We supply machine builders who put together handling cells for car bodies and large sheet parts, and they keep asking us for a heavy arm that they can drop into their own lines. I'd like you to design a floor-standing six-axis robot arm that carries 165 kg and reaches 2,655 mm to the wrist. The load's centre of mass can lie up to 200 mm in front of the tool face. It should come with a vacuum gripper for flat panels up to 20 kg, fed from the cell at 0.7 bar below atmosphere. We plan on 3,000 arms a year.

For cycle time we need 110°/s on the three main axes, 150°/s on the first two wrist axes and 220°/s on the last. It has to face every direction round its base with no dead sector, and the wrist must bend at least 110° either way. Repeatability should be within 0.3 mm. Customers bring their own tools too, so the tool face must follow ISO 9409-1-125-6-M10, and they want one air line and a 24 V signal socket brought out high up on the arm. Joints, motors and connectors need IP54. The cabinet is separate and already exists: 200 V servo outputs, with the cables arriving at floor level behind the arm.

Cells get moved, so keep the whole thing under 1,300 kg and let a fork truck pick it up. It runs two shifts, and the fitters must be able to grease it and change worn parts in the cell. I'm aiming at a factory cost of about €20,000 without the cabinet. Which processes and suppliers get us there is up to you.

**Design reasoning**

**What 165 kg at full stretch asks of the joints**

The payload weighs 165 × 9.81 = 1,620 N. The second axis, J2, carries everything beyond the shoulder, so it decides the layout. With the lower arm 76° forward and the forearm level, the wrist is 2.32 m ahead of J2, and the payload alone asks for 3,760 N m there. The J3 reducer and its motor, 82 kg at 1.04 m, add 840 N m. That makes 4,600 N m before any casting is counted. A reducer of sensible size for this joint bears 4,410 N m for 6,000 h at 15 rpm.

At J3 the payload, with its centre 200 mm ahead of the flange, asks for 1,620 × 1.71 = 2,770 N m. At J5 the lever is 215 + 200 mm, which gives 670 N m.

**Taking weight off J2**

A counterweight 600 mm beyond the joint would need about 980 kg to give 5,600 N m at full lean. Added to the arm itself, that breaks the 1,300 kg limit. I use a spring balancer. Three nested coil springs, 54 N/mm together, pull a rod on a crank pin 230 mm behind J2, and the case swings on trunnions 662 mm behind J2. With the arm upright the rod's line passes through J2 and gives no torque. At 76° the springs are compressed 454 mm and pull 24.5 kN on a 229 mm lever, which is 5,600 N m.

With the payload at the flange I estimate that J2 keeps 3,900 N m at most. The 200 mm offset adds 320, so the total is about 4,220 N m against 4,410 rated.

**Links and reach**

The shoulder stands 312 mm ahead of J1, the lower arm is 1,075 mm long, and the wrist lies 1,280 mm forward of the elbow and 225 mm above it. Reach is 312 + 1,075 × sin 76° + √(1,280² + 225²) = 2,655 mm.

Turret and lower arm are ductile iron, and the base is plain cast iron. Aluminium would lighten the lower arm, but its mass sits at about half the elbow's lever, and the cost aim favours iron. Elbow housing and forearm hang further out, so they are A356 aluminium in T6. The same castings in iron would weigh about 2.7 times as much. The wrist's three castings stay in ductile iron for cost, which puts some mass at the longest lever.

**Six drives from two motor sizes**

All axes use cycloidal reducers, because repeatability at this reach leaves no room for the play of a plain gearbox. Three 30 N m motors drive J1 to J3 and three 12 N m motors the wrist. Two sizes instead of six serve the price and the spares shelf. The ratios bring each motor close to its 3,600 rpm limit at the asked speed.

| Axis | Ratio | Motor at full speed | Rated torque |
|---|---|---|---|
| J1 | 194 | 3,553 rpm | 4,900 N m |
| J2 | 193 | 3,538 rpm | 4,410 N m |
| J3 | 185 | 3,392 rpm | 4,720 N m |
| J4 | 132 | 3,297 rpm | 1,000 N m |
| J5 | 140 | 3,494 rpm | 1,000 N m |
| J6 | 96 | 3,527 rpm | 600 N m |

J1 works against inertia. The payload at 3.07 m has 1,560 kg m², and the peak of 9,880 N m brings that to 110°/s in 0.3 s. The arm's own inertia lengthens this.

**Keeping the wrist motors at the elbow**

Motors at the wrist would do away with long shafts. But moving the J5 and J6 motors, 26 kg, some 1.25 m outward adds 320 N m at J2, and only about 190 is left. So all three stand at the elbow and drive concentric shafts through the forearm: tubes of 46 and 31 mm and a 16 mm bar. Keys at their ends cost less than splines.

The bar is 1.1 m long and would whirl at about 1,600 rpm, while J6 needs 2,970. Split PTFE rings between the shafts, near mid-length, halve the spans and raise that to about 6,000 rpm.

The outer shaft turns the J4 reducer at the forearm's front. The middle one drives J5 through a mitre pair. The inner one reaches J6 through a mitre pair, two equal spur gears under a side cover and a second mitre pair. The wrist axes are therefore slightly coupled, and the controller has to correct for it. The wrist body's neck has two flats, 48 mm from its axis, so that the hand can fold to 125° either way.

**A full circle at the base**

A fixed stop costs travel. A 40 mm pin and a 46 mm dog at 338 mm radius take up 14.6°. My pin tips over in a pocket as the dog passes, so J1 runs the full ±180°. The pin is soft S355 and is meant to bend in an overrun before dog or base are harmed. It takes up 4 kJ, which is too little: the payload alone brings 1,560 × 1.92² / 2 = 2.9 kJ, and the drive's peak, 29 kN at the pin, adds about 1.1 kJ over the 38 mm or so that it bends. That leaves nothing for the arm itself, so the arm's share must be worked out before release and the pin enlarged, with dog and base checked for its higher force. J2 and J3 end on polyurethane buffers. J2's peak torque puts 9,840 / 0.262 = 37.6 kN on one, or 15 MPa.

**How the pieces are made**

At 3,000 a year the large links are sand castings with ordinary cores, milled at their seats. Weldments would need a jig and many hours for each arm. Gears are case-hardened 16MnCr5, hobbed, then ground on the flanks. The balancer rod is forged 42CrMo4 with hard chrome. Panels are laser-cut sheet, the lifting brackets are flame-cut from 40 mm plate, and the gripper's beam is an aluminium extrusion with its two vacuum galleries in the section. Reducers, motors, mitre gears, bearings, seals and connectors are bought.

**Cables, air and the gripper**

The harness enters at the back of the base and rises through a 70 mm bore on the J1 axis. There 350 mm of loose wires take the twist, 180 / 0.35 = 514° a metre. It loops past J2 and J3 in conduit and ends at the elbow housing, where a panel carries the air outlet, the signal socket and four spare ports. No wire crosses the wrist.

The gripper has twelve cups rated 66 N each, 790 N in all, which is four times the weight of a 20 kg panel.

**Putting it together and keeping it running**

Base, J1 reducer, turret and lower arm stack up in that order. Elbow, forearm and wrist are built on benches. The shafts' front ends slide into their gears, so the wrist goes on by hand. The balancer's springs are compressed in a press before the unit is pinned on. Nipples and plugs serve the grease cavities from outside. Side arm and tilt housing have their dowel holes reamed together and are replaced as a pair.

**Check against the brief**

- Payload 165 kg, centre 200 mm out: J6 bears none of its weight, and J4 and J5 bear 670 N m of 1,000, which leaves 330 for the hand. J3 has 4,720 − 2,770 = 1,950 N m left for the forearm's own weight, J2 about 4% by estimate; both need the links' weights summed before release, and J2 is to be tested.
- Reach: met, 2,655 mm.
- Speeds: met on J1 and the wrist axes, missed on J2 and J3 under the worst load until their motors are proved. The gearing gives every speed with the motors below 3,600 rpm, but under that load J2 would need 4,220 N m × 1.92 rad/s = 8.1 kW from a 5.5 kW motor, so full speed there rests on short overloads. J3 is in the same position: the payload alone asks for 2,770 × 1.92 = 5.3 kW, before gear losses and the forearm's own weight. Both are to be tested. Unless the motor can give 26 N m, gear losses included, at 3,538 rpm for a whole stroke, both axes need a larger one. J3's adds load to J2, where 19 kg more at 1.04 m would use up the 190 N m left, so its weight must be checked first, and both motors' against the 30 kg left under the mass limit.
- No dead sector: met, ±180°.
- Wrist bend: met, ±125°.
- Repeatability 0.3 mm: to be tested.
- Tool face: met, 125 mm circle with six M10.
- Air and signals high on the arm: met.
- Cabinet: the 200 V motors and the plugs low on the base's back suit it. Whether its outputs give 33 A, and twice that for seconds, is still to be asked of the buyer.
- IP54: to be tested. It covers joints, motors and connectors; the cable ways and the balancer are open to the air.
- Mass: by estimate about 1,270 kg with the gripper, 2% under the limit, so not shown until the first castings are weighed; their walls must lose any excess. The pieces as drawn come to 1,320 kg, but that counts the balancer's springs as tubes of 114 kg, and as wire they weigh 37. Cables, grease and small parts in the reducers add about 30.
- Fork truck: met by estimate; the first lift is to be tested. The base alone gives forks no hold, so four brackets are screwed to its sides, and forks 810 mm apart, middle to middle, lift under them. If one of the longer rear brackets bears half the weight, 6.2 kN on a 183 mm lever, its lower screw pulls 12 kN. The bracket's foot is weakest at the upper screw's hole, 60 mm higher, where 12 × 60 = 720 N m give about 210 MPa in 28 mm of thickness. The plate yields at 345, and a foot of 18 mm would see about 500. The brackets stand 156 mm ahead of J1 and 438 mm behind it. With the lower arm upright and the forearm level the centre of mass would lie about 200 mm ahead, and the arm would tip. So J2 leans 60° back for the lift, with the forearm level, which brings it to about 60 mm behind J1.
- Panels of 20 kg: met for lifting at rated vacuum; fast sideways moves are to be tested. J1's 0.3 s start asks for 20 × 2.655 × 1.92 / 0.3 = 340 N, and full speed alone for 20 × 2.655 × 1.92² = 196 N. Friction holds 0.5 × (790 − 196) = 297 N on dry sheet but only about 0.1 × 594 = 59 N on oiled, so with the gripper on the controller keeps the panel level and caps its whole acceleration, the pull of turning included, at 11 m/s² for dry sheet and 2.4 m/s² for oiled. In the worst direction, partly upward, that asks for 20 × 11 × √(1 + 0.5²) = 246 N of the 297, and 20 × 2.4 × √(1 + 0.1²) = 48 N of the 59. At full reach J1 then takes about 1 s to come to 110°/s with dry sheet and stays below 54°/s with oiled, which costs cycle time.
- Greasing in the cell: met, at nipples and plugs on the outside.
- Two shifts: life not shown. The reducers' 6,000 h at rated torque are 375 days of 16 h, so their life has to be worked out for a real cycle.
- Worn parts in the cell: to be tested. The J1 reducer and its seal need the turret lifted off. Jacking screws in the balancer's back must hold its springs, 13 kN at least, before the crank pin is drawn. The stop pin's pivot sits in a blind hole, where a plain pin could not be driven out, so it is a solid 16 mm pin with an M8 thread in its end. A puller draws it out through the connector panel's opening.
- €20,000: not costed. Quotes for 3,000 sets a year have to be summed before release. Iron castings, two motor sizes, keyed shafts and bought mitre gears serve it.
- Overrun on J1: missed until the stop pin is enlarged.
- Overrun on J2 and J3: missed, and not safe yet. The buffers don't absorb a whole overrun at rated speed and load, so the controller's limits and the brakes must. Those can fail, so both axes need crushable stops that take the whole overrun and leave J2 its 76°, on which the reach depends. The energy of the loaded arm, falling and still driven, has to be worked out for them, and a crush force that the castings bear.

Trade-offs still open:

- The conduit loops flex more tightly than such conduit likes and count as wear parts; longer loops or a suppler conduit must come before release.
- The screened signal pairs in the base bear 542° a metre, which is a narrow margin over 514°; a twist test must clear it, or the loose length grow.
- The spring wire sees about 800 MPa, and is shot-peened and pressed solid once for it; its fatigue life has yet to be worked out.

**Not yet in the model below**

- Holding up release: crushable stops on J2 and J3, a larger J1 stop pin, longer conduit loops or a suppler conduit, and larger J2 and J3 motors unless the test clears the present ones.

design.py (build123d, millimetres) builds the pieces and their assembly, and ends with product, the parts list, where each made piece names the folder of its shop programs. Its other words: bodies: what moves as one, the first standing still; joins: how the copies of a body hold; joints: a tree, each at 0 in the pose drawn; stops: copies that meet at the end of a range; loops: pins that close a linkage; couples: gears, screws, belts and cables; followers: pushed along until they touch; springs: their two ends; order: each copy with the way it comes from, and how far; show: about six seconds of the product at work; stands: false if it is held, hung or bolted down; mounted: what a wall, door or bench holds; pushed: stays until it is moved on; yearly: how many are made in a year; spec: the ratings, loads, sizes and flows of such a product; drives: what moves each axis; tools: tool points with their payload; harnesses: wires and cables with their ends, holds and runs, cut to length; tolerances: datums, sizes and fits that matter, by piece. Part 1 of 5:

FILE: design.py
"""Six-axis industrial robot arm: 165 kg payload, 2655 mm reach, spring balancer, in-line wrist, vacuum gripper.

The arm points along -x. Each link is built round its own joint, with the lower arm upright, the forearm level
and the tool flange facing down.
"""
import functools
import math
from typing import NamedTuple

from build123d import *


X, Y, Z = Vector(1, 0, 0), Vector(0, 1, 0), Vector(0, 0, 1)
CENTRE = [(0, 0)]
UP = (Align.CENTER, Align.CENTER, Align.MIN)


# ---------------------------------------------------------------- kinds of sizes

def facing(at, out):
    """A plane through at, with its normal along out."""
    return Plane(at, Y if abs(out.X) > 0.9 else X, out)


def flipped(plane):
    return Plane(plane.origin, plane.x_dir, -plane.z_dir)


def polar(r, angle):
    return r * math.cos(math.radians(angle)), r * math.sin(math.radians(angle))


def ring(d, count, first=None):
    """Points on a bolt circle; they straddle the axes unless the first angle is given."""
    return [polar(d / 2, (180 / count if first is None else first) + k * 360 / count) for k in range(count)]


def grid(across, along):
    return [(u, v) for u in across for v in along]


def swung(angle, radius, behind=0):
    """The point (x, z) on a radius that leans forward from upright by angle, set back square to it."""
    return tuple(Vector(-behind, radius).rotate(Axis.Z, angle))[:2]


def buffer_seat(centre, angle, radius):
    """Where a buffer stands whose top lies on that radius, and faces the upright."""
    back = math.copysign(1, angle)
    (x, z), (u, w) = swung(angle, radius, back * BUFFER[1]), swung(angle, 0, -back)
    return Plane(Vector(centre) + (x, 0, z), Y, (u, 0, w))


class Holes(NamedTuple):
    """Holes drilled from a face; with a pitch they are tapped to that depth."""
    name: str
    plane: Plane
    points: list
    d: float
    depth: float
    pitch: float = 0
    through: bool = False
    reamed: bool = False
    point: float = 140


class Seat(NamedTuple):
    """A round milled face or bore: plane is its floor, cored what is open before the cut, spigot what is left standing. A fit has a lead-in."""
    name: str
    plane: Plane
    d: float
    height: float
    cored: float = 0
    fit: bool = False
    points: list = CENTRE
    spigot: float = 0


class Flat(NamedTuple):
    """An oblong milled face, with the corners that its cutter leaves."""
    name: str
    plane: Plane
    length: float
    width: float
    height: float
    cutter: float = 50


class Groove(NamedTuple):
    """What a disc cutter takes from plane upward: a circlip groove in a bore, or the back of a flange from its rim in to d."""
    name: str
    plane: Plane
    d: float
    width: float
    depth: float
    rim: float = 0


class Ramp(NamedTuple):
    """The lead-in for a seal's lip, round the end of a shaft that ends on plane."""
    name: str
    plane: Plane
    d: float


class Mark(NamedTuple):
    """A zero mark: a V-groove along the plane's x. At the axis' zero it lines up with the index line on the reducer's case."""
    name: str
    plane: Plane
    length: float
    depth: float = 1


class Screws(NamedTuple):
    """A set of socket cap screws: plane is the tapped face, and grip what lies between it and the heads."""
    name: str
    plane: Plane
    points: list
    size: int
    length: int
    grip: float
    kind: str = "Screw"

    @property
    def piece(self):
        return f"{self.kind} M{self.size}x{self.length}"

    @property
    def heads(self):
        return self.plane.offset(self.grip)

    @property
    def clear(self):
        return Holes(self.name, self.heads, self.points, CLEARANCE[self.size], self.grip, through=True)

    @property
    def tapped(self):
        return Holes(self.name, self.plane, self.points, self.size, math.ceil(self.length - self.grip + 2 * PITCH[self.size]), PITCH[self.size])

    def tapped_through(self, depth):
        return self.tapped._replace(depth=depth, through=True)

    def spotted(self, height):
        return Seat(self.name, self.heads, SPOT_FACE[self.size], height, points=self.points)

    def on(self, plane):
        """The same set, on a part that is mounted at plane."""
        return self._replace(plane=Plane(plane.location * self.plane.location))


class Bearing(NamedTuple):
    name: str
    bore: float
    d: float
    width: float

    @property
    def journal(self):
        return self.bore + JOURNAL_FIT

    @property
    def housing(self):
        return self.d - HOUSING_FIT

    @property
    def on_hub(self):
        return self.bore + HUB_JOURNAL_FIT

    @property
    def in_gear(self):
        return self.d - JOURNAL_FIT


class Plug(NamedTuple):
    """A DIN 906 taper plug, and the way behind it."""
    d: float
    pitch: float
    length: float
    key: float
    way: float


class Spur(NamedTuple):
    """A spur gear with teeth from z = 0 to width, then hub steps (diameter, end), and at z = 0 a bearing recess or a sink (diameter, depth)."""
    module: float
    teeth: int
    width: float
    bore: float
    hub: tuple = ()
    recess: Bearing = None
    sink: tuple = ()

    @property
    def length(self):
        return self.hub[-1][1] if self.hub else self.width


class Mitre(NamedTuple):
    """A mitre gear with its cone's apex at the origin and its front at z = toe, then hub steps (diameter, end)."""
    module: float
    teeth: int
    width: float
    bore: float
    toe: float
    hub: tuple
    recess: Bearing = None


class Motor(NamedTuple):
    """A servo motor with its flange on z = 0 and its shaft toward -z."""
    square: float
    flange: float
    pilot: float
    bolts: float
    screw: tuple
    length: float
    cap: tuple
    shaft: tuple
    rotor: float
    journal: Bearing
    sockets: float
    power: tuple

    @property
    def screws(self):
        return Screws("motor screws", Plane.XY, ring(self.bolts, 4), *self.screw, self.flange)


class Reducer(NamedTuple):
    """A two-stage cycloidal reducer with its carrier's face on z = 0 and its spur gears on top."""
    body: float
    length: float
    flange: tuple  # diameter, from, to
    lip: tuple  # the carrier outside the case: diameter, height
    main: Bearing
    pins: tuple  # circle, diameter, throw of the cranks
    gears: tuple  # module, teeth of the input gear, teeth of the spur gears, width
    crank: tuple  # journal, eccentric
    posts: tuple  # circle, diameter
    bore: float
    index: float  # where the index line lies round the case
    face_seal: tuple = None  # middle and bore of the O-ring round an opening in the carrier's face
    spindle: Bearing = None  # a pair of these carries an input that no motor does
    outlet: tuple = None  # where a grease outlet lies round the case, between two ring pins, and its plug

    @property
    def ratio(self):
        return 1 + RING_PINS * self.gears[2] / self.gears[1]

    @property
    def cranks(self):
        return ring(self.gears[0] * (self.gears[1] + self.gears[2]), 3, 90)

    @property
    def o_ring(self):
        """The cord and the height of the O-ring on the case's pilot."""
        return CORD if self.body > 200 else 2, (self.flange[2] + self.length) / 2

    @property
    def top(self):
        return self.length + SPUR_GAP + self.gears[3]


# ---------------------------------------------------------------- axes and pose

SHOULDER = Vector(-312, 0, 670)
ARM_LENGTH = 1075
ELBOW_OFFSET = 225
FOREARM_LENGTH = 1280
FLANGE_DISTANCE = 215
LEAN = 18
TOOL_TURN = 18

# ---------------------------------------------------------------- standards and fits

PITCH = {4: 0.7, 5: 0.8, 6: 1, 8: 1.25, 10: 1.5, 12: 1.75, 16: 2, 20: 2.5}
CLEARANCE = {4: 4.5, 5: 5.5, 6: 6.6, 8: 9, 10: 11, 12: 13.5, 16: 17.5, 20: 22}
SPOT_FACE = {6: 12, 8: 15, 10: 18, 12: 20, 16: 28, 20: 40}
SCREW_HEAD = {4: (7, 3), 5: (8.5, 4), 6: (10, 5), 8: (13, 6), 10: (16, 8), 12: (18, 10), 16: (24, 14), 20: (30, 17)}  # ISO 4762
SMALL_KEY, SHORT_KEY, LONG_KEY = (5, 5, 16, 3), (8, 7, 20, 4), (8, 7, 32, 4)  # DIN 6885 A: width, height, length, depth in the shaft
KEY_PLAY = 0.3
PIPE_THREAD = (13.16, 1.337)  # G1/4
NIPPLE_THREAD = (10, 1)  # DIN 71412
PIPE_PLUG, SMALL_PLUG = Plug(*PIPE_THREAD, 10, 7, 10), Plug(8, 1, 8, 4, 5)
END_WASHER = Bearing("", 9, 36, 4.76)  # holds a pinion on its motor
# The buffers of J2 and J3: diameter, height, thread and its length. They bear the loaded arm's weight and the drives' peak torque (38 kN, 15 MPa), and are renewed after a crash at speed
BUFFER = (56, 30, 12, 20)
DRAFT, LEAST_DRAFT = 1.5, 1.1  # the lesser on tall walls
STOCK = 3  # on cast faces that are machined
PILOT_PLAY = 0.1
SLIP = 0.04
PRESS = 0.04
SNUG = 0.02  # H7/g6: what is pushed together by hand, and drawn apart for service
HUB_FIT = 0.01  # H6/m5 under a keyed hub, which swells by 0.006 at most
DOWEL_FIT = 0.012  # m6
JOURNAL_FIT, HOUSING_FIT = 0.012, 0.004  # a bearing's turning ring, k5 or N6, and its standing ring, K6
HUB_JOURNAL_FIT = 0.008  # with the hub's swelling and the outer fit it takes 0.021 of the clearance, which is 0.023 at least in these bearings
LEAD_IN = 0.8
SEAL_LEAD_IN, SEAL_RAMP = 2, 30  # a shaft's end that has to pass a lip: how much smaller it starts, a side, and at what angle
RAMP_LENGTH = SEAL_LEAD_IN / math.tan(math.radians(SEAL_RAMP))
BACKLASH = 0.04  # as a part of the module; the flanks are ground after hardening
CORD, O_RING_GROOVE = 3, (0.8, 1.3)  # ISO 3601: the groove's depth and width in cords
GROOVE_DEPTH, GROOVE_WIDTH = (CORD * share for share in O_RING_GROOVE)
MILL = 19.05
SHEET = 3.04

# ---------------------------------------------------------------- bought drives and bearings

RING_PINS, SPUR_GAP, DISC_GAP, RUNNING_GAP = 40, 2, 2.4, 0.3
HOLD_LIP = 2  # the carrier's shoulders outside its two main bearings
GREASE_WAY = 70  # from the axis to the grease outlets of J2 and J3
RV1 = Reducer(470, 115, (530, 83, 105), (420, 8), Bearing("", 390, 436, 24), (410, 14, 3), (2, 63, 63, 16), (40, 70), (280, 80), 104, -90, ((0, 0), 120), None, (121.5, PIPE_PLUG))
RV2 = Reducer(328, 140, (370, 102, 130), (290, 30), Bearing("", 272, 306, 20), (290, 10, 2), (1.5, 15, 72, 15), (30, 52), (176, 60), 30, 180, ((0, -GREASE_WAY), 13))
RV3 = Reducer(284, 100, (325, 61, 86), (250, 8), Bearing("", 232, 264, 18), (250, 9, 1.8), (1.5, 15, 69, 15), (28, 48), (156, 52), 30, 0, ((0, -GREASE_WAY), 13))
RV4 = Reducer(176, 60, (208, 38, 52), (166, 16), Bearing("", 138, 162, 8), (152, 6, 1.1), (1, 45, 51, 8), (14, 24), (100, 26), 48, 180, ((0, 0), 120), Bearing("6808", 40, 52, 7), (274.5, SMALL_PLUG))
RV5 = RV4._replace(gears=(1.25, 15, 48, 8), bore=28, index=90, face_seal=None, spindle=Bearing("6002", 15, 32, 9), outlet=(175.5, SMALL_PLUG))
RV6 = Reducer(156, 50, (184, 35, 45), (150, 8), Bearing("", 120, 142, 8), (132, 5, 1), (1, 21, 42, 7), (12, 20), (84, 22), RV5.bore, 180, None, RV5.spindle, (4.5, SMALL_PLUG))
INPUT_SLEEVE, DRAW_BOLT = 44, Screws("draw bolt", facing((0, 0, 0), -Z), CENTRE, 8, 45, 28)  # on the J2 and J3 motor shafts
RATED_TORQUE = {"J1": 4900, "J2": 4410, "J3": 4900, "J4": 1000, "J5": 1000, "J6": 600}  # N m that each class of reducer bears for 6000 h at 15 rpm; 2.5 times that at start and stop
PEAK_TORQUE = {"J1": 9880, "J2": 9840, "J3": 7840, "J4": 2000, "J5": 2000, "J6": 1200}  # the amplifiers' limits: twice the motor's torque at most
EFFICIENCY, TORQUE_CONSTANT = 0.85, 0.9  # of each gear train; N m an ampere, which is 193 V at the fastest motor's 3553 rpm

BALL_6902 = Bearing("6902", 15, 28, 7)
BALL_6805 = Bearing("6805", 25, 37, 7)
BALL_6205 = Bearing("6205", 25, 52, 15)
BALL_6909 = Bearing("6909", 45, 68, 12)
BALL_6912 = Bearing("6912", 60, 85, 13)
BALL_6816 = Bearing("6816", 80, 100, 10)
LIP_SEAL, HUB_SEAL = Bearing("DIN 3760", 80, 95, 8), Bearing("DIN 3760", 58, 80, 8)
TRUNNION_BUSH = Bearing("", 50, 55, 20)
ROD_BUSH, ROD_WIPER = Bearing("", 40, 44, 40), Bearing("ISO 6195 B", 40, 50, 7)
EYE_BEARING, EYE_SPACER = Bearing("NA6908", 40, 62, 40), Bearing("", 40.6, 54, 3.42)
CLIP_52, CLIP_68, CLIP_80 = Bearing("DIN 472", 45.6, 55, 2), Bearing("DIN 472", 59, 71, 2.5), Bearing("DIN 471", 76.5, 91, 2.5)
CLIP_15, CLIP_17 = Bearing("DIN 471", 14.3, 18.7, 1), Bearing("DIN 471", 16.2, 20.8, 1)

M23, M40 = (26, 17, 42, 12), (42, 25, 42, 16)  # a motor's angled receptacles: diameter, height of their middle, mouth ahead of the motor's back, depth
BIG_MOTOR = Motor(174, 18, 114.3, 200, (12, 35), 200, (160, 44), (28, 52), 90, Bearing("6207", 35, 72, 17), 21, M40)
ELBOW_MOTOR = BIG_MOTOR._replace(screw=(12, 40))
SMALL_MOTOR = Motor(130, 14, 110, 145, (8, 30), 226, (100, 36), (24, 37), 62, Bearing("6206", 30, 62, 16), 16, M23)
MOTOR_PILOT, MOTOR_SHOULDER, MOTOR_CORE, MOTOR_TAP = 4, 6, 52, 22  # pilot height, shaft shoulder, radius cored for the pinion, thread in the shaft

# ---------------------------------------------------------------- harness clamps

# The arm's clamps grip the conduit; beside each, and at both ends of the J1 pipe, a rubber-lined clip grips the wires
CONDUIT_GRIP, BASE_BUNDLE, ARM_BUNDLE, TRAY_BUNDLE, DECK_BUNDLE = 47, 26, 23, 20, 17
CLIP_WIDTH, CLIP_SCREW = 15, Screws("clip screw", Plane.XY, CENTRE, 6, 12, 3)
CLAMP = (84, 31, 42, 68)  # one half: width, height, length, screw pitch


def clamp_screws(plane):
    """The two screws of a clamp that stands on plane, with the cable along the plane's y."""
    return Screws("clamp screws", plane, grid((-CLAMP[3] / 2, CLAMP[3] / 2), (0,)), 6, 70, 2 * CLAMP[1])


def clip_eye(bundle):
    """The middle of a P-clip's eye, from its screw."""
    return Vector(bundle / 2 + 13, 0, bundle / 2 + 4)


def clip_seat(bundle, eye, across, out):
    """The face that a P-clip is screwed to, for its eye to lie there."""
    return Plane(Plane(eye, across, out).from_local_coords(-clip_eye(bundle)), across, out)


# ---------------------------------------------------------------- base and J1

BASE_HALF = (338, 300)
FOOT_HEIGHT, FOOT_CORNER = 44, 36
DECK_HEIGHT, BOX_HEIGHT, BOX_BACK, BASE_WALL = 174, 200, 462, 17
DECK_SIDE = [(-336, 156, 8), (-262, 156, 25), (-180, 238, 25), (-180, 296, 8), (185, 296, 8), (185, 238, 25), (267, 156, 25), (330, 156)]
BOX_SIDE = [(250, 150, 10), (345, 160, 25), (400, 218, 20), (468, 218, 8)]
BASE_ROOM_SIDE = [(-319, 139, 20), (-255, 139, 40), (-163, 231, 40), (-163, 279, 20), (168, 279, 20), (168, 231, 40), (260, 139, 40), (350, 139, 20)]
BOX_ROOM_SIDE = [(275, 132, 20), (352, 142, 40), (408, 200, 20), (446, 200, 18)]
BASE_NECK = [(0, 165), (268, 165), (266, 176), (240, 186, 25), (235, 205), (0, 205)]
BASE_NOTCH = (50, 86)
BASE_RIB, RIB = [(70, 165), (70, 145), (300, 60), (300, 165)], 14
BASE_PADS, BASE_PAD = [(-156, 295), (438, 217)], (34, 20)  # for the fork-lift brackets
BASE_PAD_THREAD = 18  # the brackets' M12 screws go 17 into the iron, and the holes stay blind
BRACKET_FACES = [Plane((x, way * (y + 5), 100), X * -way, Y * way) for (x, y), way in grid(BASE_PADS, (-1, 1))]
# A fork lifts under each bracket's arm: the plate's thickness, the levels of its foot and of the arm's underside and top from the middle of the face, and the reach of the front and rear ones
BRACKET, BRACKET_LEVELS, BRACKET_REACH = 40, (-46, 46, 84), (170, 248)
BRACKET_SCREWS = Screws("bracket screws", Plane.XY, grid((0,), (-30, 30)), 12, 45, 28, "Unpainted screw")  # the foot is as thick as their grip, for it takes the fork's moment down to the lower one
FLOOR_BOLTS = [(sx * x, sy * y) for x, y in ((285, 205), (238, 252)) for sx, sy in grid((-1, 1), (-1, 1))]
FLOOR_HOLE = 24  # for M20
JACKING_HOLES = Holes("jacking holes", Plane.XY.offset(FOOT_HEIGHT), grid((-312, 312), (-248, 248)), 12, FOOT_HEIGHT + STOCK, PITCH[12], True)
BASE_LEDGES, LEDGE_HEIGHT = [((-310, 0), (40, 290)), ((0, -262), (100, 56))], 181
FIXTURE_HOLES = Holes("mastering fixture holes", Plane.XY.offset(LEDGE_HEIGHT), grid((BASE_LEDGES[0][0][0],), (-58, 58)), 8, 12, PITCH[8])
J1_MARK, MARK_BOSS = Mark("J1 zero mark", Plane((0, -254, 215), Y, Z), 34), (30, 40)
# The J1 stop: the turret's dog tips a pin over in its pocket, so J1 ends just past 180 each way. The pin is soft steel: it bears J1's peak torque
# (29 kN), and in an overrun it bends over the pocket's lip, at 86 to 124 kN, takes up 4 kJ and is renewed, while dog and base stay whole
STOP_AXIS, STOP_TILT, STOP_PIVOT = facing((338, 0, 152), X), 22, Bearing("ISO 8735", 8, 16, 70)
PULLER_TAP = 16  # depth of the M8 thread in the pivot's end, by which it is drawn out
STOP_PIN = (40, -16, 164)  # diameter, and its ends from the pivot
STOP_BOSS, STOP_WELL, STOP_POCKET, STOP_LEVELS = (140, 230), 80, 44, (118, 128, 225)  # underside, floor of the pocket, lip
BASE_CLAMP = Plane((290, 0, 112), Y, -Z)
CLAMP_POST, BASE_POST = (96, 50), (144, 50)
AXIS_CLIPS = [clip_seat(BASE_BUNDLE, (0, 0, 85), -Y, X), clip_seat(BASE_BUNDLE, (0, 0, 450), -X, -Y)]  # on base and turret; between them 350 mm of loose wires take J1's twist
BASE_LUG = [(16, 72, 10), (70, 72, 10), (95, 165), (52, 165), (52, 98, 10), (16, 98, 10)]
EARTH_SCREW = Screws("earth screw", BASE_CLAMP, [(-60, 0)], 6, 10, 1)

# The connector panel and what it carries
PANEL_FACE = facing((BOX_BACK, 0, BOX_HEIGHT / 2), X)
PANEL_WINDOW, PANEL_SIZE = (340, 144), (400, 188)
PANEL_SCREWS = Screws("panel screws", Plane.XY, grid((-186, 0, 186), (-84, 84)), 6, 10, SHEET)
INLETS, INLET_CUT, INLET_FLANGE, INLET_HOLES = [(-45, 0), (25, 0)], (35, 112), (44, 140), grid((-16, 16), (-65, 65))  # size 24 B bulkhead housings
MODULE_PITCH = 14.7  # six crimp modules to a housing
BATTERY_AT, BATTERY_BOX, BATTERY_FLANGE, BATTERY_HOLES = (115, 0), (78, 46), 104, grid((-46, 46), (-46, 46))
CELL, CELL_PLACES = (33, 61), grid((-17.5, 17.5), (-17.5, 17.5))  # IEC LR20
AIR_INLET, AIR_UNION, UNION_BORE, BULKHEAD_DEPTH, INLET_DEPTH = (-115, 0), (16, 10), 5.5, 15, 8
INLET_SCREWS = Screws("connector screws", Plane.XY.offset(SHEET), [(x + u, y + v) for x, y in INLETS for u, v in INLET_HOLES], 4, 8, 4)
BATTERY_SCREWS = INLET_SCREWS._replace(points=[(BATTERY_AT[0] + u, BATTERY_AT[1] + v) for u, v in BATTERY_HOLES])
LID_SCREW = Screws("lid screw", Plane.XY.offset(CELL[1] + 3 - BATTERY_BOX[1]), CENTRE, 4, 16, 3)

J1_MOUNT = Plane.XY.offset(200)
UNDER = facing((0, 0, 0), -Z)
J1_CARRIER_SCREWS = Screws("J1 carrier screws", UNDER, ring(330, 12, 0), 16, 65, 40)
J1_CASE_SCREWS = Screws("J1 case screws", Plane.XY.offset(RV1.flange[2]), [p for p in ring(500, 24) if not -50 < p[1] < 100], 12, 45, 24)
PIPE_BORE, PIPE_FOOT, PIPE_STEPS = 70, 160, [(86, 200), (90, 317), (BALL_6816.journal, 396)]
CENTRE_GEAR = [(116, 337), (150, 349), (112, 371)]  # its hub above the teeth
J1_WHEEL = Spur(2.5, 104, 20, CENTRE_GEAR[2][0] + SLIP)
J1_PINION = Spur(2.5, 22, 22, BIG_MOTOR.shaft[0], ((44, 48),))
J1_WHEEL_PLANE = Plane.XY.offset(CENTRE_GEAR[1][1])
J1_WHEEL_SCREWS = Screws("wheel screws", Plane.XY, ring(134, 6), 8, 20, 11)
J1_MOTOR = Plane((0, J1_WHEEL.module * (J1_WHEEL.teeth + J1_PINION.teeth) / 2, 402), -X, Z)

# ---------------------------------------------------------------- turret and J2

TURRET_DECK = 388
TURRET_DISC = [(0, 280), (296, 280), (295, 310, 8), (272, 330, 10), (236, 333, 12), (214, TURRET_DECK, 20), (0, TURRET_DECK)]
TURRET_ROOM = [(0, 270), (271, 270), (269, 302), (232, 302), (232, 313), (202, 313), (198, 345, 8), (150, 362, 10), (139, 371.5, 5), (72, 371.5), (66, 375), (45, 375), (45, 410), (0, 410)]
J1_SEAL = facing((0, 0, 387), -Z)
PIPE_BOSS = [(0, 380), (66, 380), (63, 397, 4), (0, 397)]
PLATFORM = [(-332, 20), (-332, -14, 10), (-160, -234, 20), (-160, -342, 10), (280, -342, 10), (280, 20)]
TRAY = [(-295, -26, 8), (-138, -226, 20), (-138, -319, 12), (258, -319, 12), (258, 0, 12), (-100, 0, 10), (-100, -26, 10)]
PLATFORM_LEVELS = (322, 342, 382)  # underside, floor of the tray, rim
TRUNNION = Vector(350, -158, 670)
CHEEK_GAP, CHEEK = 165, 25  # from the balancer's middle to each cheek; thickness at the trunnions
TRUNNION_BOSS = 128
NEAR_CHEEK = [(-105, 326), (284, 326), (278, 488, 80), (398, 632), (322, 726), (-35, 545, 30), (-132, 545, 12), (-146, 372), (-105, 372)]
FAR_CHEEK = [(-190, 326), (284, 326), (278, 488, 80), (398, 632), (406, 696), (336, 802, 20), (-190, 802)]
CHEEK_RIB = [(-170, 782), (322, 782, 10), (322, 808, 10), (-170, 808)]
GUSSETS, GUSSET_ROOT, GUSSET = (-180, 180), 28, [(20, 328), (120, 328), (120, 400, 20), (40, 730), (20, 730)]
CABLE_ARCH = ((-12, 465), (180, 146))
CHEEK_PADS = [((135, 522), (92, 54)), ((-10, 468), (36, 78)), ((254, 470), (36, 78)), ((-52, 350), (84, 32)), ((234, 350), (84, 32))]
PAD_PITCH = 46
J1_DOG, J1_DOG_HEIGHT = [(-372, 23, 8), (-314, 23, 30), (-276, 62)], 46
SKIRT_RIB, SKIRT_RIBS = [(256, 306), (292, 306), (292, 316), (262, 372), (256, 372)], (204, 218, 232)
J2_STOPS, J2_STOP_RADIUS, J2_STOP_REACH = (125, -42), 262, 294  # where the buffers' tops lie, forward from upright
NOSE = [(-280, 330), (-335, 366, 60), (-510, 444, 10), swung(J2_STOPS[0], J2_STOP_REACH, BUFFER[1]), swung(J2_STOPS[0], 170, BUFFER[1]), (-160, 580), (-160, 330)]
NOSE[3:5] = [(SHOULDER.X + x, SHOULDER.Z + z) for x, z in NOSE[3:5]]
NOSE_SPAN = (-44, 24)
REAR_STOP = [swung(J2_STOPS[1], 190, -BUFFER[1]), swung(J2_STOPS[1], J2_STOP_REACH, -BUFFER[1]), (286, 140, 10), (286, 100, 10), (172, 90)]  # from the shoulder
J2_BUFFERS = [buffer_seat(SHOULDER - Y * 12, angle, J2_STOP_RADIUS) for angle in J2_STOPS]
J2_MOUNT = facing((0, -150, 0), Y)  # from the shoulder
J2_SEAT = facing(SHOULDER + J2_MOUNT.origin, Y)
J2_RING = [(0, 105), (200, 105, 3), (198, 172, 10), (160, 178, 20), (126, 225, 6), (0, 225)]
J2_LEDGE, J2_LEDGE_ARC = [(189, 103), (214, 103, 3), (214, 126, 4), (189, 136)], (90, 130)  # from and through what angle; its holes take stops that narrow the range
J2_LEDGE_HOLES = [polar(201, -J2_LEDGE_ARC[0] - 9 - 16 * k) for k in range(8)]
J2_ROOM = [(0, 90), (184, 90), (184, 127), (161, 127), (161, 138), (130, 138), (126, 162, 8), (75, 196, 10), (MOTOR_CORE, 196), (MOTOR_CORE, 240), (0, 240)]
J2_MOTOR = J2_SEAT.offset(222)
J2_CASE_SCREWS = Screws("J2 case screws", UNDER.offset(-RV2.flange[2]), ring(349, 24), 12, 50, RV2.flange[2] - RV2.flange[1])
J2_CARRIER_SCREWS = Screws("J2 carrier screws", UNDER, ring(240, 24), 12, 60, 38)
TURRET_CLAMP = Plane((-98, TRUNNION.Y - CHEEK_GAP, 472), Z, Y)
TURRET_CLIP = clip_seat(ARM_BUNDLE, TURRET_CLAMP.offset(CLAMP[1]).origin + X * 42, Z, Y)
TURRET_LUG, CLIP_BOSS = (84, 26), 26  # the lug reaches into the arch, for the clip on the J1 axis
DECK_CLIP = Plane((-146, 72, TURRET_DECK), X + Y / 2, Z)
TRAY_CLIP = clip_seat(TRAY_BUNDLE, (-10, -165, TURRET_DECK + clip_eye(TRAY_BUNDLE).Z), X, Z)  # keeps the wires under the balancer's swing
UNION_AT, UNION_LENGTH = Vector(-66, -110, TURRET_DECK + clip_eye(DECK_BUNDLE).Z), 42  # the air hose comes loose through J1, and is first held at this union
UNION_WAY = Vector(UNION_AT.X, UNION_AT.Y).normalized()
UNION_CLIP = clip_seat(DECK_BUNDLE, UNION_AT, Z.cross(UNION_WAY), Z)
UNION_SCREW = CLIP_SCREW._replace(length=10)  # short, so that its hole stays blind over J1's grease
J1_NIPPLE, J2_NIPPLE = facing((120, -120, TURRET_DECK - 2), Z), facing(J2_MOTOR.offset(-1).origin + Z * 106, Y)

# ---------------------------------------------------------------- balancer, along x from its trunnions

CASE_RADIUS, CASE_WALL, CASE_FRONT, CASE_BACK = 150, 12, -322, 172
CASE_FLANGE = [(-152, -92, 30), (-92, -156, 30), (92, -156, 30), (152, -92, 30), (152, 92, 30), (92, 156, 30), (-92, 156, 30), (-152, 92, 30)]
CASE_FLANGE_LENGTH, FRONT_PLATE = 38, 28
CASE_FACE = facing((CASE_FRONT, 0, 0), -X)
CASE_BOSS, BOSS_PAD = 100, (112, 156)  # the square pad under each boss: side, and height over the axis
LIFTING_PAD, LIFTING_PAD_HEIGHT, LIFTING_FACE = (32, 90), 12, facing((CASE_FRONT + CASE_FLANGE_LENGTH / 2, 0, 165), Z)
LIFTING_HOLE = Holes("eye bolt", LIFTING_FACE, CENTRE, 10, 18, PITCH[10])  # takes the 17 mm shank of a DIN 580 M10 eye, whose collar seats on the pad
CASE_SEAM = [(CASE_RADIUS, CASE_BACK - 19), (CASE_RADIUS - 1.5, CASE_BACK - 17), (CASE_RADIUS, CASE_BACK - 15)]
CASE_VENTS = Holes("breather holes", facing((CASE_BACK, 0, 0), X), ring(200, 8), 10, CASE_WALL, PITCH[10], True)  # jacking screws in them free the crank pin
FRONT_PLATE_SCREWS = Screws("front plate screws", Plane.XY, grid((-134, 134), (-82, 82)) + grid((-82, 82), (-138, 138)), 12, 45, FRONT_PLATE - 6)
WIPER_BOSS, ROD_HUB = (100, 12), (100, 110)  # the hub holds two bushes, 99 apart, which bear the case's weight with 1 MPa
ROD_BUSHES = (2 - ROD_HUB[1], -9)
GREASE_CHAMBER = [(0, -120), (19, -120), (19, -65, 3), (38, -61, 6), (40, -14, 3), (19, -12, 3), (19, 50), (0, 50)]  # between the bushes
ROD_NIPPLE = Plane((0, -34.5, FRONT_PLATE + WIPER_BOSS[1]))
WIPER_SEAT = Plane.XY.offset(FRONT_PLATE + WIPER_BOSS[1] - ROD_WIPER.width)
ROD_D, ROD_LENGTH, EYE = 40, 548, (86, 44)  # from the eye's middle to the rod's end; the eye's diameter and width
CHROME = 0.01
ROD_GROUND = ROD_D - SLIP - 2 * CHROME  # f7 once it is plated
PISTON, PISTON_BOSS = (262, 22), (120, 10)  # the rod guides it, 7 clear of the cast bore
PISTON_SCREW = Screws("piston screw", Plane.XY, CENTRE, 20, 55, 20)
SPRINGS = {"outer": (268, 22, 6.25, 0), "middle": (216, 18, 7.5, 6), "inner": (172, 14, 9.5, 12)}  # outside, wire, active coils, height of its seats
SPRING_STEPS = [(221, 6), (177, 12), (141, 18)]  # on plate and piston: each centres one spring and carries the next
SPRING_PRELOAD = 240  # with the arm upright. 54 N/mm together: 13 kN there and 24.5 kN at full forward lean, which leaves J2 3900 N m at most with the rated load
PIN_CAP = (96, 10)
PIN_SCREWS = Screws("pin screws", Plane.XY, ring(74, 6), 8, 20, PIN_CAP[1] - 4)
TRUNNION_FACES = [facing(TRUNNION + Y * way * (CHEEK_GAP + CHEEK), Y * way) for way in (-1, 1)]
BUSH_FLOOR = 143

# ---------------------------------------------------------------- lower arm and J3

HUB_RADIUS, ARM_BACK, ARM_WALL, ARM_EDGE, ARM_OUTSIDE = 182, 88, 15, 10, -312
ARM_WAIST = (150, 900)  # radii of the back's two hollows
ARM_FRONT = [(-88, -200), (-88, 200, 20), (-50, 230, 20), (-50, 320, 150), (-160, 735, 60), (-160, 838, 20), (-229, 882, 20), (-229, 1275),
             (ARM_OUTSIDE, 1275), (ARM_OUTSIDE, 385, 60), (-222, 100, 60), (-222, -200)]
ARM_ROOM_FRONT = [(-103, 120), (-103, 207), (-65, 237), (-65, 318), (-175, 733), (-175, 830), (-244, 874), (-244, 945), (-297, 890), (-297, 387), (-213, 120)]
J2_WELL = [(0, 5), (150, 5, 10), (167, 28, 6), (168, 80), (0, 80)]
J2_RECESS = [(0, 40), (138, 40, 6), (146, 72), (170, 120), (0, 120)]
J3_RECESS = [(0, 26), (122, 26, 8), (166, 82), (0, 82)]
J3_SCOOP = {26: [(-116, 0), (-108, -124, 12), (66, -124, 12), (116, 0)], 78: [(-158, 0), (-148, -178, 16), (90, -178, 16), (158, 0)]}  # the recess runs out toward the arm
CRANK, CRANK_BOSS, FORK_GAP, FORK_WIDTH = 230, 112, 54, 128
FORK_PAD, PAD_GAP = 50, 47  # the two pads inside the fork are faced through its bore
CRANK_LUG = [(146, -98), (250, -52), (250, 52), (146, 98)]
CRANK_FACE = facing((CRANK, TRUNNION.Y - FORK_WIDTH / 2, 0), -Y)
ARM_DOG = (48.5, 18.5)  # its two faces, forward from the arm's axis
ARM_STOP, ARM_STOP_SPAN = [swung(ARM_DOG[0], 232), (*swung(ARM_DOG[0], 345), 6), (*swung(ARM_DOG[1], 295), 6), swung(ARM_DOG[1], 232)], (-125, 16)
ARM_STOP_FLUTE = (swung(35, 222), 76)  # cored along its inner side
ARM_STOP_POCKET = [(-186, 188, 3), (-228, 225, 3), (-186, 238, 3)]
ARM_MARKS = [Mark("J2 zero mark", facing((-172, ARM_FRONT[0][0], 0), Y), 16), Mark("J3 zero mark", facing((152, ARM_FRONT[7][0], ARM_LENGTH), Y), 60)]
ARM_CABLE = -25  # where the harness runs, across the arm
GATE_PAD, GATE_FACE = (56, 26), facing((0, ARM_OUTSIDE + ARM_EDGE + 13, ARM_LENGTH + HUB_RADIUS + 2), Z)  # the gate is ground off here
ARM_COVER_FACE = facing((ARM_CABLE - 10, ARM_OUTSIDE - 2, 535), -Y)
ARM_COVER = (150, 260)
# The wires lie in a trough outside the closed box. It drains at its lower end, and is wider under the cover: floor and size of each part
TROUGHS = [(facing((ARM_CABLE, -278, 505), -Y), (42, 470)), (facing((ARM_CABLE, -270, ARM_COVER_FACE.origin.Z), -Y), (72, 240))]
CORE_HOLES, CORE_PLUG = [facing((ARM_CABLE, ARM_FRONT[k][0], z), Y) for k, z in ((2, 270), (4, 785))], Bearing("DIN 443", 52, 56, 12)
ARM_COVER_SCREWS = Screws("cover screws", Plane.XY, grid((-62, 62), (-116, 116)), 6, 12, SHEET)
ARM_CLAMPS = [facing((ARM_CABLE, -272, 240), -Y), facing((ARM_CABLE, ARM_OUTSIDE - 2, 812), -Y)]
ARM_CLIPS = [clip_seat(ARM_BUNDLE, plane.offset(CLAMP[1]).origin + Z * step, X, -Y) for plane, step in zip(ARM_CLAMPS, (48, -46))]
ARM_BOSSES, ARM_BOSS = grid((-150, 60), (415, 655)) + [(-140, 880), (80, 868)], 32
HUB_BOSSES, HUB_BOSS, HUB_FACE, BOSS_HEIGHT = [polar(164, angle) for angle in (190, 275)], 26, ARM_FRONT[-1][0], 8
J3_MOUNT = facing((0, -236, 0), Y)  # from the elbow
J3_SEAT = facing(Z * ARM_LENGTH + J3_MOUNT.origin, Y)
J3_CASE_SCREWS = Screws("J3 case screws", UNDER.offset(-RV3.flange[2]), ring(304, 16), 12, 60, RV3.flange[2] - RV3.flange[1], "Unpainted screw")
J3_CARRIER_SCREWS = Screws("J3 carrier screws", UNDER, ring(200, 24), 12, 45, 24)
J3_MOTOR = Plane(J3_MOUNT.offset(182).origin, -X, Y)
J3_STOP_ANGLE, J3_STOP_RADIUS, J3_STOP_SPAN = 135, 228, (-246, -157)  # a buffer to each side of the arm's axis
J3_BUFFERS = [buffer_seat((0, -188, ARM_LENGTH), way * J3_STOP_ANGLE, J3_STOP_RADIUS) for way in (1, -1)]
J3_BUFFER_BLOCKS = [[swung(way * J3_STOP_ANGLE, r, way * (BUFFER[1] + behind)) for r, behind in ((174, 0), (260, 0), (260, 32), (205, 105), (140, 95))] for way in (1, -1)]
GREASE_PLUGS = [facing(flipped(seat).offset(screws.grip + 2).origin + Z * GREASE_WAY, -Y) for seat, screws in ((J2_MOUNT, J2_CARRIER_SCREWS), (J3_SEAT, J3_CARRIER_SCREWS))]

# ---------------------------------------------------------------- elbow housing, forearm and J4

ELBOW_BACK, ELBOW_HALF = -145, 135
ELBOW_PARTING = facing((0, 3 - ELBOW_HALF, 0), -Y)
ELBOW_BOX = [(-266, -96), (-154, -134), (-154, 374, 4), (-178, 374, 6), (-184, 360, 10), (-266, 360, 8)]
ELBOW_WEB = [(-255, -94), (-150, -140), (-30, -186), (0, 0), (10, 188), (-146, 217, 20), (-146, 264, 6), (-200, 264), (-255, 190, 20)]
# A gusset under the J3 motor, and under the J4 motor the chord that hangs the gear box on the ring: each from above, and its root from the side
ELBOW_GUSSETS = [([(-170, -125), (50, -125), (40, -92, 10), (-140, 112, 40), (-170, 128)], [(-160, -134), (60, -134), (60, -106), (-170, -106)]),
                 ([(-180, -125), (-16, -125), (-24, -110, 20), (-120, -66, 40), (-146, -56, 6), (-146, -40), (-180, -40)],
                  [(-180, 178), (0, 160), (0, 188), ELBOW_WEB[5], (-146, 240), (-180, 240)])]
ELBOW_BRIDGE, BRIDGE_SPAN = [(-164, -120), (-20, -120), (-20, 122, 10), (-90, 108, 30), (-140, 84, 30), (-164, 84)], (-120, -60)  # ties the back wall to the J3 cone
BRIDGE_ROOM, BRIDGE_ROOM_SPAN = [(-190, -96), (-104, -110, 8), (-143, -42, 60), (-143, 30, 60), (-126, 68, 8), (-190, 68)], (-112, -82)  # cored from the cable space
BRIDGE_BLEND = [(-160, -66), (-130, -66), (-130, -60), (-154, -60, 13), (-154, -44), (-160, -44)]
ELBOW_DOG, DOG_FACE = [swung(55, 180), (*swung(55, 260), 5), (*swung(36, 260), 5), swung(36, 180)], -218
DOG_ROOM, DOG_WALL = [swung(51, 170), (*swung(50, 222), 12), (*swung(41, 222), 12), swung(40, 170)], 10  # cored from its inner side
ELBOW_BOSSES = grid((-212,), (-95, 0, 95))
LIFTING_LUG = Holes("eye bolt", facing((-186, 96, 376), -X), CENTRE, 12, 20, PITCH[12])
ELBOW_CLIP_HOLES = [facing((-244, -ELBOW_HALF - 6, 94), -Y), facing((ELBOW_BOX[0][0], -108, 94), -X)]
CABLE_ROOM = [(-250, -82, 10), (-172, -106, 16), (-172, 150, 30), (-186, 190, 30), (-186, 250, 16), (-232, 250, 16), (-236, 150, 30), (-236, 84, 20), (-250, 66, 20)]
J3_RING = [(0, 83), (191.5, 83), (192, 104), (191.5, 120, 10), (152, 124, 15), (122, 166, 15), (0, 166)]
REST_PAD = (31, 44)  # the casting stands on it while the forearm's face is milled
J3_RING_HOLES = [polar(180, 165 + 15 * k) for k in range(21)]  # for stops that narrow the range
J3_ROOM = [(0, 60), (139, 60), (139, 98), (124, 98), (121, 124, 10), (80, 152, 10), (MOTOR_CORE, 152), (MOTOR_CORE, 200), (0, 200)]
J4_AXIS = facing((0, 0, ELBOW_OFFSET), -X)  # stations along it count forward from the elbow
GEAR_ROOM, GEAR_WALL = [(0, 173), (80, 173), (80, 250), (77, 256), (77, 290), (0, 290)], 8
WHEEL_RELIEF, THROAT = (171, 86), (248, 157)  # station and diameter of the face behind the J6 wheel, and of the bore that the J4 wheel passes
GREASE_ROOM = ((-201, 0), (46, 240), 300, 344)  # over the gears: middle, size, from, to
SUMP = ((-180, 20), (20, 36), 62, 124)  # under the J6 pinion, the lowest of the gears
GEAR_DRAIN, DRAIN_BOSS = facing((SUMP[0][0], ELBOW_HALF, SUMP[2] + 7), Y), 26
TIE_BRIDGE, TIE_SLOT = (44, 14, 30), (18, 8, 8)  # length, width, height; length, height, depth under the top
TIE_BRIDGES = [Plane((-219, -100, 132), Z, X), Plane((-222, -40, 58), Y, X), Plane((-222, 52, 58), Y, X)]  # their tops, with x along the wires
FOREARM_ROOT, FOREARM_FLANGE, FOREARM_SPIGOT = 270, 136, (160, 6)
J4_MOUNT = facing((210, 0, 0), X)  # from the wrist centre
WRIST_CENTRE = Vector(-FOREARM_LENGTH, 0, ELBOW_OFFSET)
J4_SEAT = facing(WRIST_CENTRE + J4_MOUNT.origin, X)
FOREARM_SKIN = [(0, 260), (83, 261.5), (83, 266), (FOREARM_FLANGE, 267), (FOREARM_FLANGE, 289), (106, 290, 6), (88, 325, 90), (76, 372, 20), (75, 388), (76.5, 391, 3), (76.5, 406, 3), (72, 411),
                (69, 892), (72, 896, 3), (72, 908, 3), (69, 912), (69, 925, 10), (75, 932, 4), (75, 958, 8),
                (88, 992, 8), (105, 997, 3), (105, 1020), (0, 1022)]
FOREARM_ROOM = [(0, 240), (39, 240), (39, 283), (33, 283), (33, 289), (84, 288, 10), (76, 325, 60), (62, 390, 60), (59, 952, 8), (33, 960), (33, 968), (37, 968), (37, 974),
                (70, 974, 4), (77, 994, 6), (78, 1012), (85, 1012), (85, 1040), (0, 1040)]
HUB_SEAL_SEAT = J4_AXIS.offset(965)  # keeps the J4 reducer's grease out of the tube
FOREARM_PADS = (455, 622, 790)
FOREARM_PAD = (88, 36, 88, 50)  # length, width, height over the axis, screw pitch
ROOT_FLANGE, ROOT_WASHER = 17, Bearing("ISO 7089", 10.5, 20, 2)
FOREARM_SCREWS = Screws("forearm screws", J4_AXIS.offset(FOREARM_ROOT), ring(240, 16), 10, 40, ROOT_FLANGE + ROOT_WASHER.width)
J4_CASE_SCREWS = Screws("J4 case screws", UNDER.offset(-RV4.flange[2]), ring(192, 12), 8, 35, RV4.flange[2] - RV4.flange[1])
J4_CARRIER_SCREWS = Screws("J4 carrier screws", UNDER, ring(148, 12), 8, 30, 17)
HOOD_FACE = Plane((-207, -139, 262), X + Z, -Y)
HOOD = (86, 64, 5)  # side, height, draft
HOOD_BUSH, GROMMET_SEAT = Bearing("", ARM_BUNDLE, 57, 16), 28  # a split grommet grips the wires
CONDUIT_FLANGE = (64, 38, 22)  # diameter, bore of its lip, depth of its spigot
CONDUIT_SCREWS = Screws("conduit screws", Plane.XY, [(29, 29), (-29, -29)], 5, 16, 5)
HOOD_ROOM = [(0, -5), (38, -5), (35, 16, 8), (21, 21), (21, 31), (25, 32), (25, 70), (0, 70)]
HOOD_SCREWS = Screws("hood screws", Plane.XY, [(-30, 30), (30, -30)], 6, 65, 56)
SIDE_WINDOW = ((-207, 255), (52, 70))  # under the hood
BACK_WINDOWS = [((-84, 132), (52, 96)), ((108, 152), (34, 110)), ((-4, 0), (84, 90))]
OUTLET_FACE = facing((-268, 25, -8), -X)
OUTLET_SIZE, OUTLET_WINDOW = (196, 150), (150, 104)
OUTLET_SCREWS = Screws("outlet screws", Plane.XY, grid((-87, 87), (-64, 64)), 6, 12, SHEET)
TOOL_SOCKET, AIR_OUTLET = (30, 18), (30, -24)
SPARE_PORTS = grid((-8, -46), (TOOL_SOCKET[1], AIR_OUTLET[1]))  # plugged, for the user's own lines

# The three spur stages and shafts behind the wrist
J4_PINION, J4_WHEEL = Spur(2, 26, 20, SMALL_MOTOR.shaft[0], ((38, 84),)), Spur(2, 74, 18, 45, ((66, 48), (BALL_6912.on_hub, 72)), BALL_6909)
J5_PINION, J5_WHEEL = Spur(2, 48, 18, SMALL_MOTOR.shaft[0], ((38, 60),)), Spur(2, 52, 16, 30, ((51, 22), (BALL_6909.on_hub, 34)), BALL_6805)
J6_PINION, J6_WHEEL = Spur(2, 32, 18, SMALL_MOTOR.shaft[0], ((38, 37),)), Spur(2, 38, 16, 15, ((28, 22), (BALL_6805.on_hub, 29)))
STAGES = {"J1": (J1_PINION, J1_WHEEL), "J4": (J4_PINION, J4_WHEEL), "J5": (J5_PINION, J5_WHEEL), "J6": (J6_PINION, J6_WHEEL)}
WHEEL_STATIONS = {"J4": 216, "J5": 194, "J6": 172}
SHAFTS = {"J4": (45, 33, 230, 993, SHORT_KEY), "J5": (30, 18, 202, 1237, SHORT_KEY), "J6": (15, 0, 164, 1263, SMALL_KEY)}
KEY_MARGIN = 2
END_FLOAT = 1  # each shaft's front end slides in its gear, so the forearm can grow as it warms
# A bearing in the elbow's back wall takes the three wheels' thrust; its shim is picked for this end play
TAIL_SHIM, TAIL_PLAY = Bearing("DIN 988", 15, 21, 1), 0.2
STEADY_STATION, STEADY_GROOVE = 700, 10  # split rings between the shafts keep them well under their whirling speeds
GUIDE_RINGS = {"J5": Bearing("", 30, 32.8, 9.7), "J6": Bearing("", 15, 17.8, 9.7)}
SHAFT_STOCK, GROUND_END = 1, 62  # the shafts keep their drawn size between their ground ends, and each wheel is pressed against that step
SUN_SOCKET = (HUB_SEAL.bore, 76, 106)
UPPER_MOTOR = polar(J5_WHEEL.module * (J5_PINION.teeth + J5_WHEEL.teeth) / 2, 47.5)
LOWER_MOTOR = polar(J6_WHEEL.module * (J6_PINION.teeth + J6_WHEEL.teeth) / 2, -75)
J4_MOTOR = Plane((ELBOW_BACK, -UPPER_MOTOR[0], ELBOW_OFFSET + UPPER_MOTOR[1]), -Z, X)
J5_MOTOR = Plane((ELBOW_BACK, UPPER_MOTOR[0], ELBOW_OFFSET + UPPER_MOTOR[1]), Y, X)
J6_MOTOR = Plane((ELBOW_BACK, LOWER_MOTOR[0], ELBOW_OFFSET + LOWER_MOTOR[1]), Y, X)
PINION_POCKETS = [(J4_MOTOR, 40, 93), (J5_MOTOR, MOTOR_CORE + 1, 81), (J6_MOTOR, 40, 59)]  # radius, depth
WASHER_POCKET = [(0, -85), (21, -85), (20.5, -97), (11, -97), (10, -105), (0, -105)]
WASHER_WAY = polar(15, 42.5)  # opens that pocket toward the wheels
GEAR_NIPPLE, J3_NIPPLE = facing((ELBOW_BOSSES[1][0], 0, 368), Z), facing(J3_MOUNT.offset(164).origin + X * 103, Y)

# ---------------------------------------------------------------- wrist, from its centre

NECK = [(0, 0), (55, 0), (55, 158, 10), (62, 166, 6), (63, 190, 3), (89, 191), (89, 215), (0, 215)]
NECK_FLATS = (48, 36, 158)  # height over the axis, from, to; they clear the hand at both ends of J5
NECK_ROOM = [(0, 20), (30, 20), (41.5, 33), (41.5, 165), (40, 170), (40, 230), (0, 230)]
BARREL = [(0, -97), (43, -97), (43, -58), (57, -58), (58, 30, 15), (84, 50, 10), (105, 56, 4), (105, 81), (0, 81)]

BARREL_ROOM = [(0, -110), (22, -110), (22, -33), (44, -30, 6), (44, 48, 8), (73, 57), (74, 72), (85, 72), (85, 100), (0, 100)]
BARREL_END, TRUNNION_END = 55, 94
J5_MOUNT = facing((0, 130, 0), -Y)
J6_MOUNT = Plane.XY.offset(-200)
J5_CASE_SCREWS = J4_CASE_SCREWS._replace(name="J5 case screws", length=25)
J5_CARRIER_SCREWS = Screws("J5 carrier screws", UNDER, ring(116, 9, 30), 10, 30, 17)
J6_CASE_SCREWS = Screws("J6 case screws", UNDER.offset(-RV6.flange[2]), ring(170, 12), 6, 20, RV6.flange[2] - RV6.flange[1])
J6_CARRIER_SCREWS = Screws("J6 carrier screws", UNDER, ring(100, 12), 8, 16, 6)

# The wrist's gears. Behind each mitre gear lies a shim, picked in steps of 0.05 to put its cone's apex on the crossing of the axes
SHIM = 0.5
MITRE_SHIMS = {bore: Bearing("", bore + 0.1, d, SHIM) for bore, d in ((15, 21), (25, 30), (45, 55))}
J5_MITRE_IN = Mitre(2.5, 30, 13, SHAFTS["J5"][0], 29.5, ((52, 51 - SHIM), (45, 75)), BALL_6805)
J5_MITRE_OUT = Mitre(2.5, 30, 13, 15, 29.5, ((36, 54),))
J6_MITRE = Mitre(2, 22, 9, 15, 16.5, ((28, J5_MITRE_IN.toe - SHIM), (25, 36.5)))
CROSS_GEAR = Spur(2, 51, 10, 17, ((30, 22),), sink=(30, 3))  # slides on over its key, and a circlip keeps it
PULLER_HOLES = Holes("puller holes", UNDER, ring(64, 2), 6, CROSS_GEAR.width, PITCH[6], True)
CROSS_DROP = CROSS_GEAR.module * CROSS_GEAR.teeth
CROSS_START, CROSS_STEPS = 17, [(J6_MITRE.bore + HUB_FIT, J6_MITRE.hub[-1][1] + SHIM), (BALL_6205.journal, 55), (31, 73), (BALL_6205.journal, 88), (CROSS_GEAR.bore - SNUG, 110)]
CROSS_BEARINGS = (40, 73)
CROSS_AXES = [facing((0, 0, z), -Y) for z in (0, -CROSS_DROP)]
CROSS_SHOULDER = 48
SLEEVE_START, SLEEVE_STEPS, SLEEVE_BORE = 44, [(80, 166), (86, 197), (112, 203)], 60
SLEEVE_SCREWS = Screws("sleeve screws", Plane.XY.offset(SLEEVE_STEPS[1][1]), ring(100, 6), 5, 16, SLEEVE_STEPS[2][1] - SLEEVE_STEPS[1][1])
SLEEVE_BEARINGS = (51, 63)
GEAR_POCKET, SEAL_FLOOR, SEAL_LIP = (109, 99), 60, 90
TILT_BEARING = SEAL_FLOOR + LIP_SEAL.width
TILT_CLIP = CROSS_AXES[0].offset(TILT_BEARING + BALL_6816.width + 0.5)  # the J5 reducer locates the hand, so this bearing has end play
DOME = [(0, -35), (32, -32, 12), (32, 62), (0, 62)]
DOME_ROOM = [(0, -25), (25.5, -25, 6), (25.5, 33), (22, 35), (22, 125), (0, 125)]
TILT_ROOM = [(0, 30), (75, 30), (75, 48), (57, 48), (56, 61.5), (23, 62.5), (22, 88), (0, 88)]
MITRE_BORE = (52, 61, 86)  # round the J6 reducer's mitre gear: diameter, from, to

GEAR_CASE = [(-61, 61, 24), (61, 61, 24), (61, -164, 24), (-61, -164, 24)]
GEAR_CASE_SPAN, WRIST_COVER = (57, 110), 6.35
GASKET, GASKET_SET = 1, 0.8  # free and squeezed
GASKET_SIDE = [(54, 54, 50), (54, -22, 20), (34, -51, 10), (54, -80, 20), (54, -156, 50)]
GASKET_WINDOW = GASKET_SIDE + [(-u, v, r) for u, v, r in GASKET_SIDE[::-1]]
WRIST_COVER_FACE = CROSS_AXES[0].offset(GEAR_CASE_SPAN[1])
WRIST_COVER_SCREWS = Screws("cover screws", Plane.XY, grid((-47, 47), (47, -51, -149)), 5, 16, WRIST_COVER + GASKET_SET)
CROSS_WAY, COVER_PORT = (64, 22), (-26, -CROSS_DROP / 2)  # grease goes in beside the cross gears' mesh, at a nipple whose hexagon stops it short of the teeth
TILT_PLATE = [(-54, -98), (-94, -50, 30), (-94, 55, 30), (-58, 126), (58, 126), (94, 55, 30), (94, -50, 30), (54, -98)]
TILT_PLATE_SPAN = (-158, -124)
RIDGE = 1  # the tilt housing is parted on its plane of symmetry, and its faces stand so much higher there
TILT_LUG = ((0, -133), (124, 46), 34)  # middle, size, length
SIDE_ARM = [(-86, -20), (-62, -157, 16), (62, -157, 16), (86, -20)]
SIDE_ARM_RADIUS, SIDE_ARM_THICK, SIDE_ARM_RIM = 89, 28, 4
SIDE_ARM_SCREWS = Screws("side arm screws", facing((0, J5_MOUNT.origin.Y, TILT_LUG[0][1]), Y), grid((-26, 0, 26), (-10, 10)), 10, 35, 17)
LUG_DOWEL = (12, 40)  # two line the hand's bearings up and take J5's torque in shear: 21 kN and 190 MPa each at 2000 N m
# Side arm and tilt housing are screwed up on a mandrel through their J5 seats, drilled and reamed together, and stay a pair
LUG_DOWELS = Holes("dowels", SIDE_ARM_SCREWS.plane, grid((-47, 47), (0,)), LUG_DOWEL[0], LUG_DOWEL[1] / 2, reamed=True, point=118)
SIDE_ARM_DOWELS = LUG_DOWELS._replace(plane=LUG_DOWELS.plane.offset(SIDE_ARM_THICK), depth=SIDE_ARM_THICK, through=True)
TOOL_FLANGE = (160, 125, 80, 8)  # ISO 9409-1-125-6-M10: outside, bolt circle, recess and its depth
DOWEL = (10, 20)
J4_MARK, J4_MARK_PAD = Mark("J4 zero mark", facing((204, -93, 0), -Y), 24), (20, 44)
J5_MARK = Mark("J5 zero mark", facing((0.6 - SIDE_ARM_RADIUS, J5_MOUNT.origin.Y + 10, 0), -X), 32)
J6_MARK = Mark("J6 zero mark", Plane((-TOOL_FLANGE[0] / 2, 0, 10), Z, -X), 24, 0.5)

# Grease goes in at one end of each cavity and out, at a flush plug, at the other; the J4 reducer is filled at a plug too
NOSE_NORMAL = Vector(13, 0, 34).normalized()
CROSS_DRAIN = facing((GEAR_CASE[1][0], -89, 0), X)  # behind the upper cross gear, with 10 mm of air under the plug
J4_INLET = Plane(Pos(-980, 0, ELBOW_OFFSET) * Rot(-90, 0, 0) * Plane((0, 0, 83.4), Y, NOSE_NORMAL).location)
J5_NIPPLE, J6_NIPPLE = facing((0, 10, 54), Z), facing((-37, 12, -CROSS_DROP), -X)  # each opens on the mitre gears, and the grease passes on to the reducer

# ---------------------------------------------------------------- gripper, from the tool flange

HUB_THICK, HUB_SPIGOT = 12, 6
TOOL_SCREWS = Screws("tool screws", UNDER, ring(TOOL_FLANGE[1], 6, 0), 10, 25, HUB_THICK)
DOWEL_AT = polar(TOOL_FLANGE[1] / 2, 30)
BEAM_SCREWS = Screws("beam screws", UNDER.offset(HUB_THICK), grid((0,), (-30, -10, 10, 30)), 8, 110, 94)  # from below, through the web into the hub
BEAM_LENGTH, BEAM_BOTTOM = 446, -142
BEAM_SIDE = [(8, -4, 1), (8, -96, 8), (66, -110, 3), (66, -118, 3), (56, BEAM_BOTTOM, 3)]
CUP_ROW, CUP_PITCH = 40, 72
CUPS = grid((-CUP_ROW, CUP_ROW), [(k - 2.5) * CUP_PITCH for k in range(6)])
GALLERY_LEVEL, GALLERY = -123, 11.8  # a vacuum gallery over each row of cups
BEAM_FLAT = (30, 50, -108)


# ================================================================ features

def outline(corners, mode=Mode.ADD):
    """Adds a polygon of corners (u, v) or (u, v, radius) to the open sketch."""
    with BuildSketch() as shape:
        points = [c[:2] for c in corners]
        turning = sum(a[0] * b[1] - a[1] * b[0] for a, b in zip(points, points[1:] + points[:1]))
        Polygon(*(points if turning > 0 else points[::-1]), align=None)
        for corner in corners:
            if len(corner) > 2:
                fillet(shape.vertices().sort_by_distance(corner[:2])[0], corner[2])
    add(shape.sketch, mode=mode)


def sketch(corners=None, discs=()):
    """A polygon joined with discs (middle, diameter)."""
    with BuildSketch() as shape:
        if corners:
            outline(corners)
        for middle, d in discs:
            with Locations(middle):
                Circle(d / 2)
    return shape.sketch


def oblong(size, radius, middle=(0, 0)):
    with BuildSketch() as shape:
        with Locations(middle):
            RectangleRounded(*size, radius)
    return shape.sketch


def both_sides(half):
    """The corners of one side, and their mirror image across the first axis."""
    return half + [(c[0], -c[1], *c[2:]) for c in half[::-1]]


def side(y):
    """The plane at y on which outlines are given as (x, z); its normal points to -y."""
    return Plane.XZ.offset(-y)


def slab(shape, plane, depth, taper=0, edge=0, mode=Mode.ADD):
    """Extrudes a sketch from plane, with draft, and rounds its far edge."""
    with BuildPart() as prism:
        extrude(shape, abs(depth), Z, taper=taper)
        if edge:
            fillet(prism.faces().sort_by(Axis.Z)[-1].edges(), edge)
    add(plane * (prism.part if depth > 0 else prism.part.mirror(Plane.XY)), mode=mode)
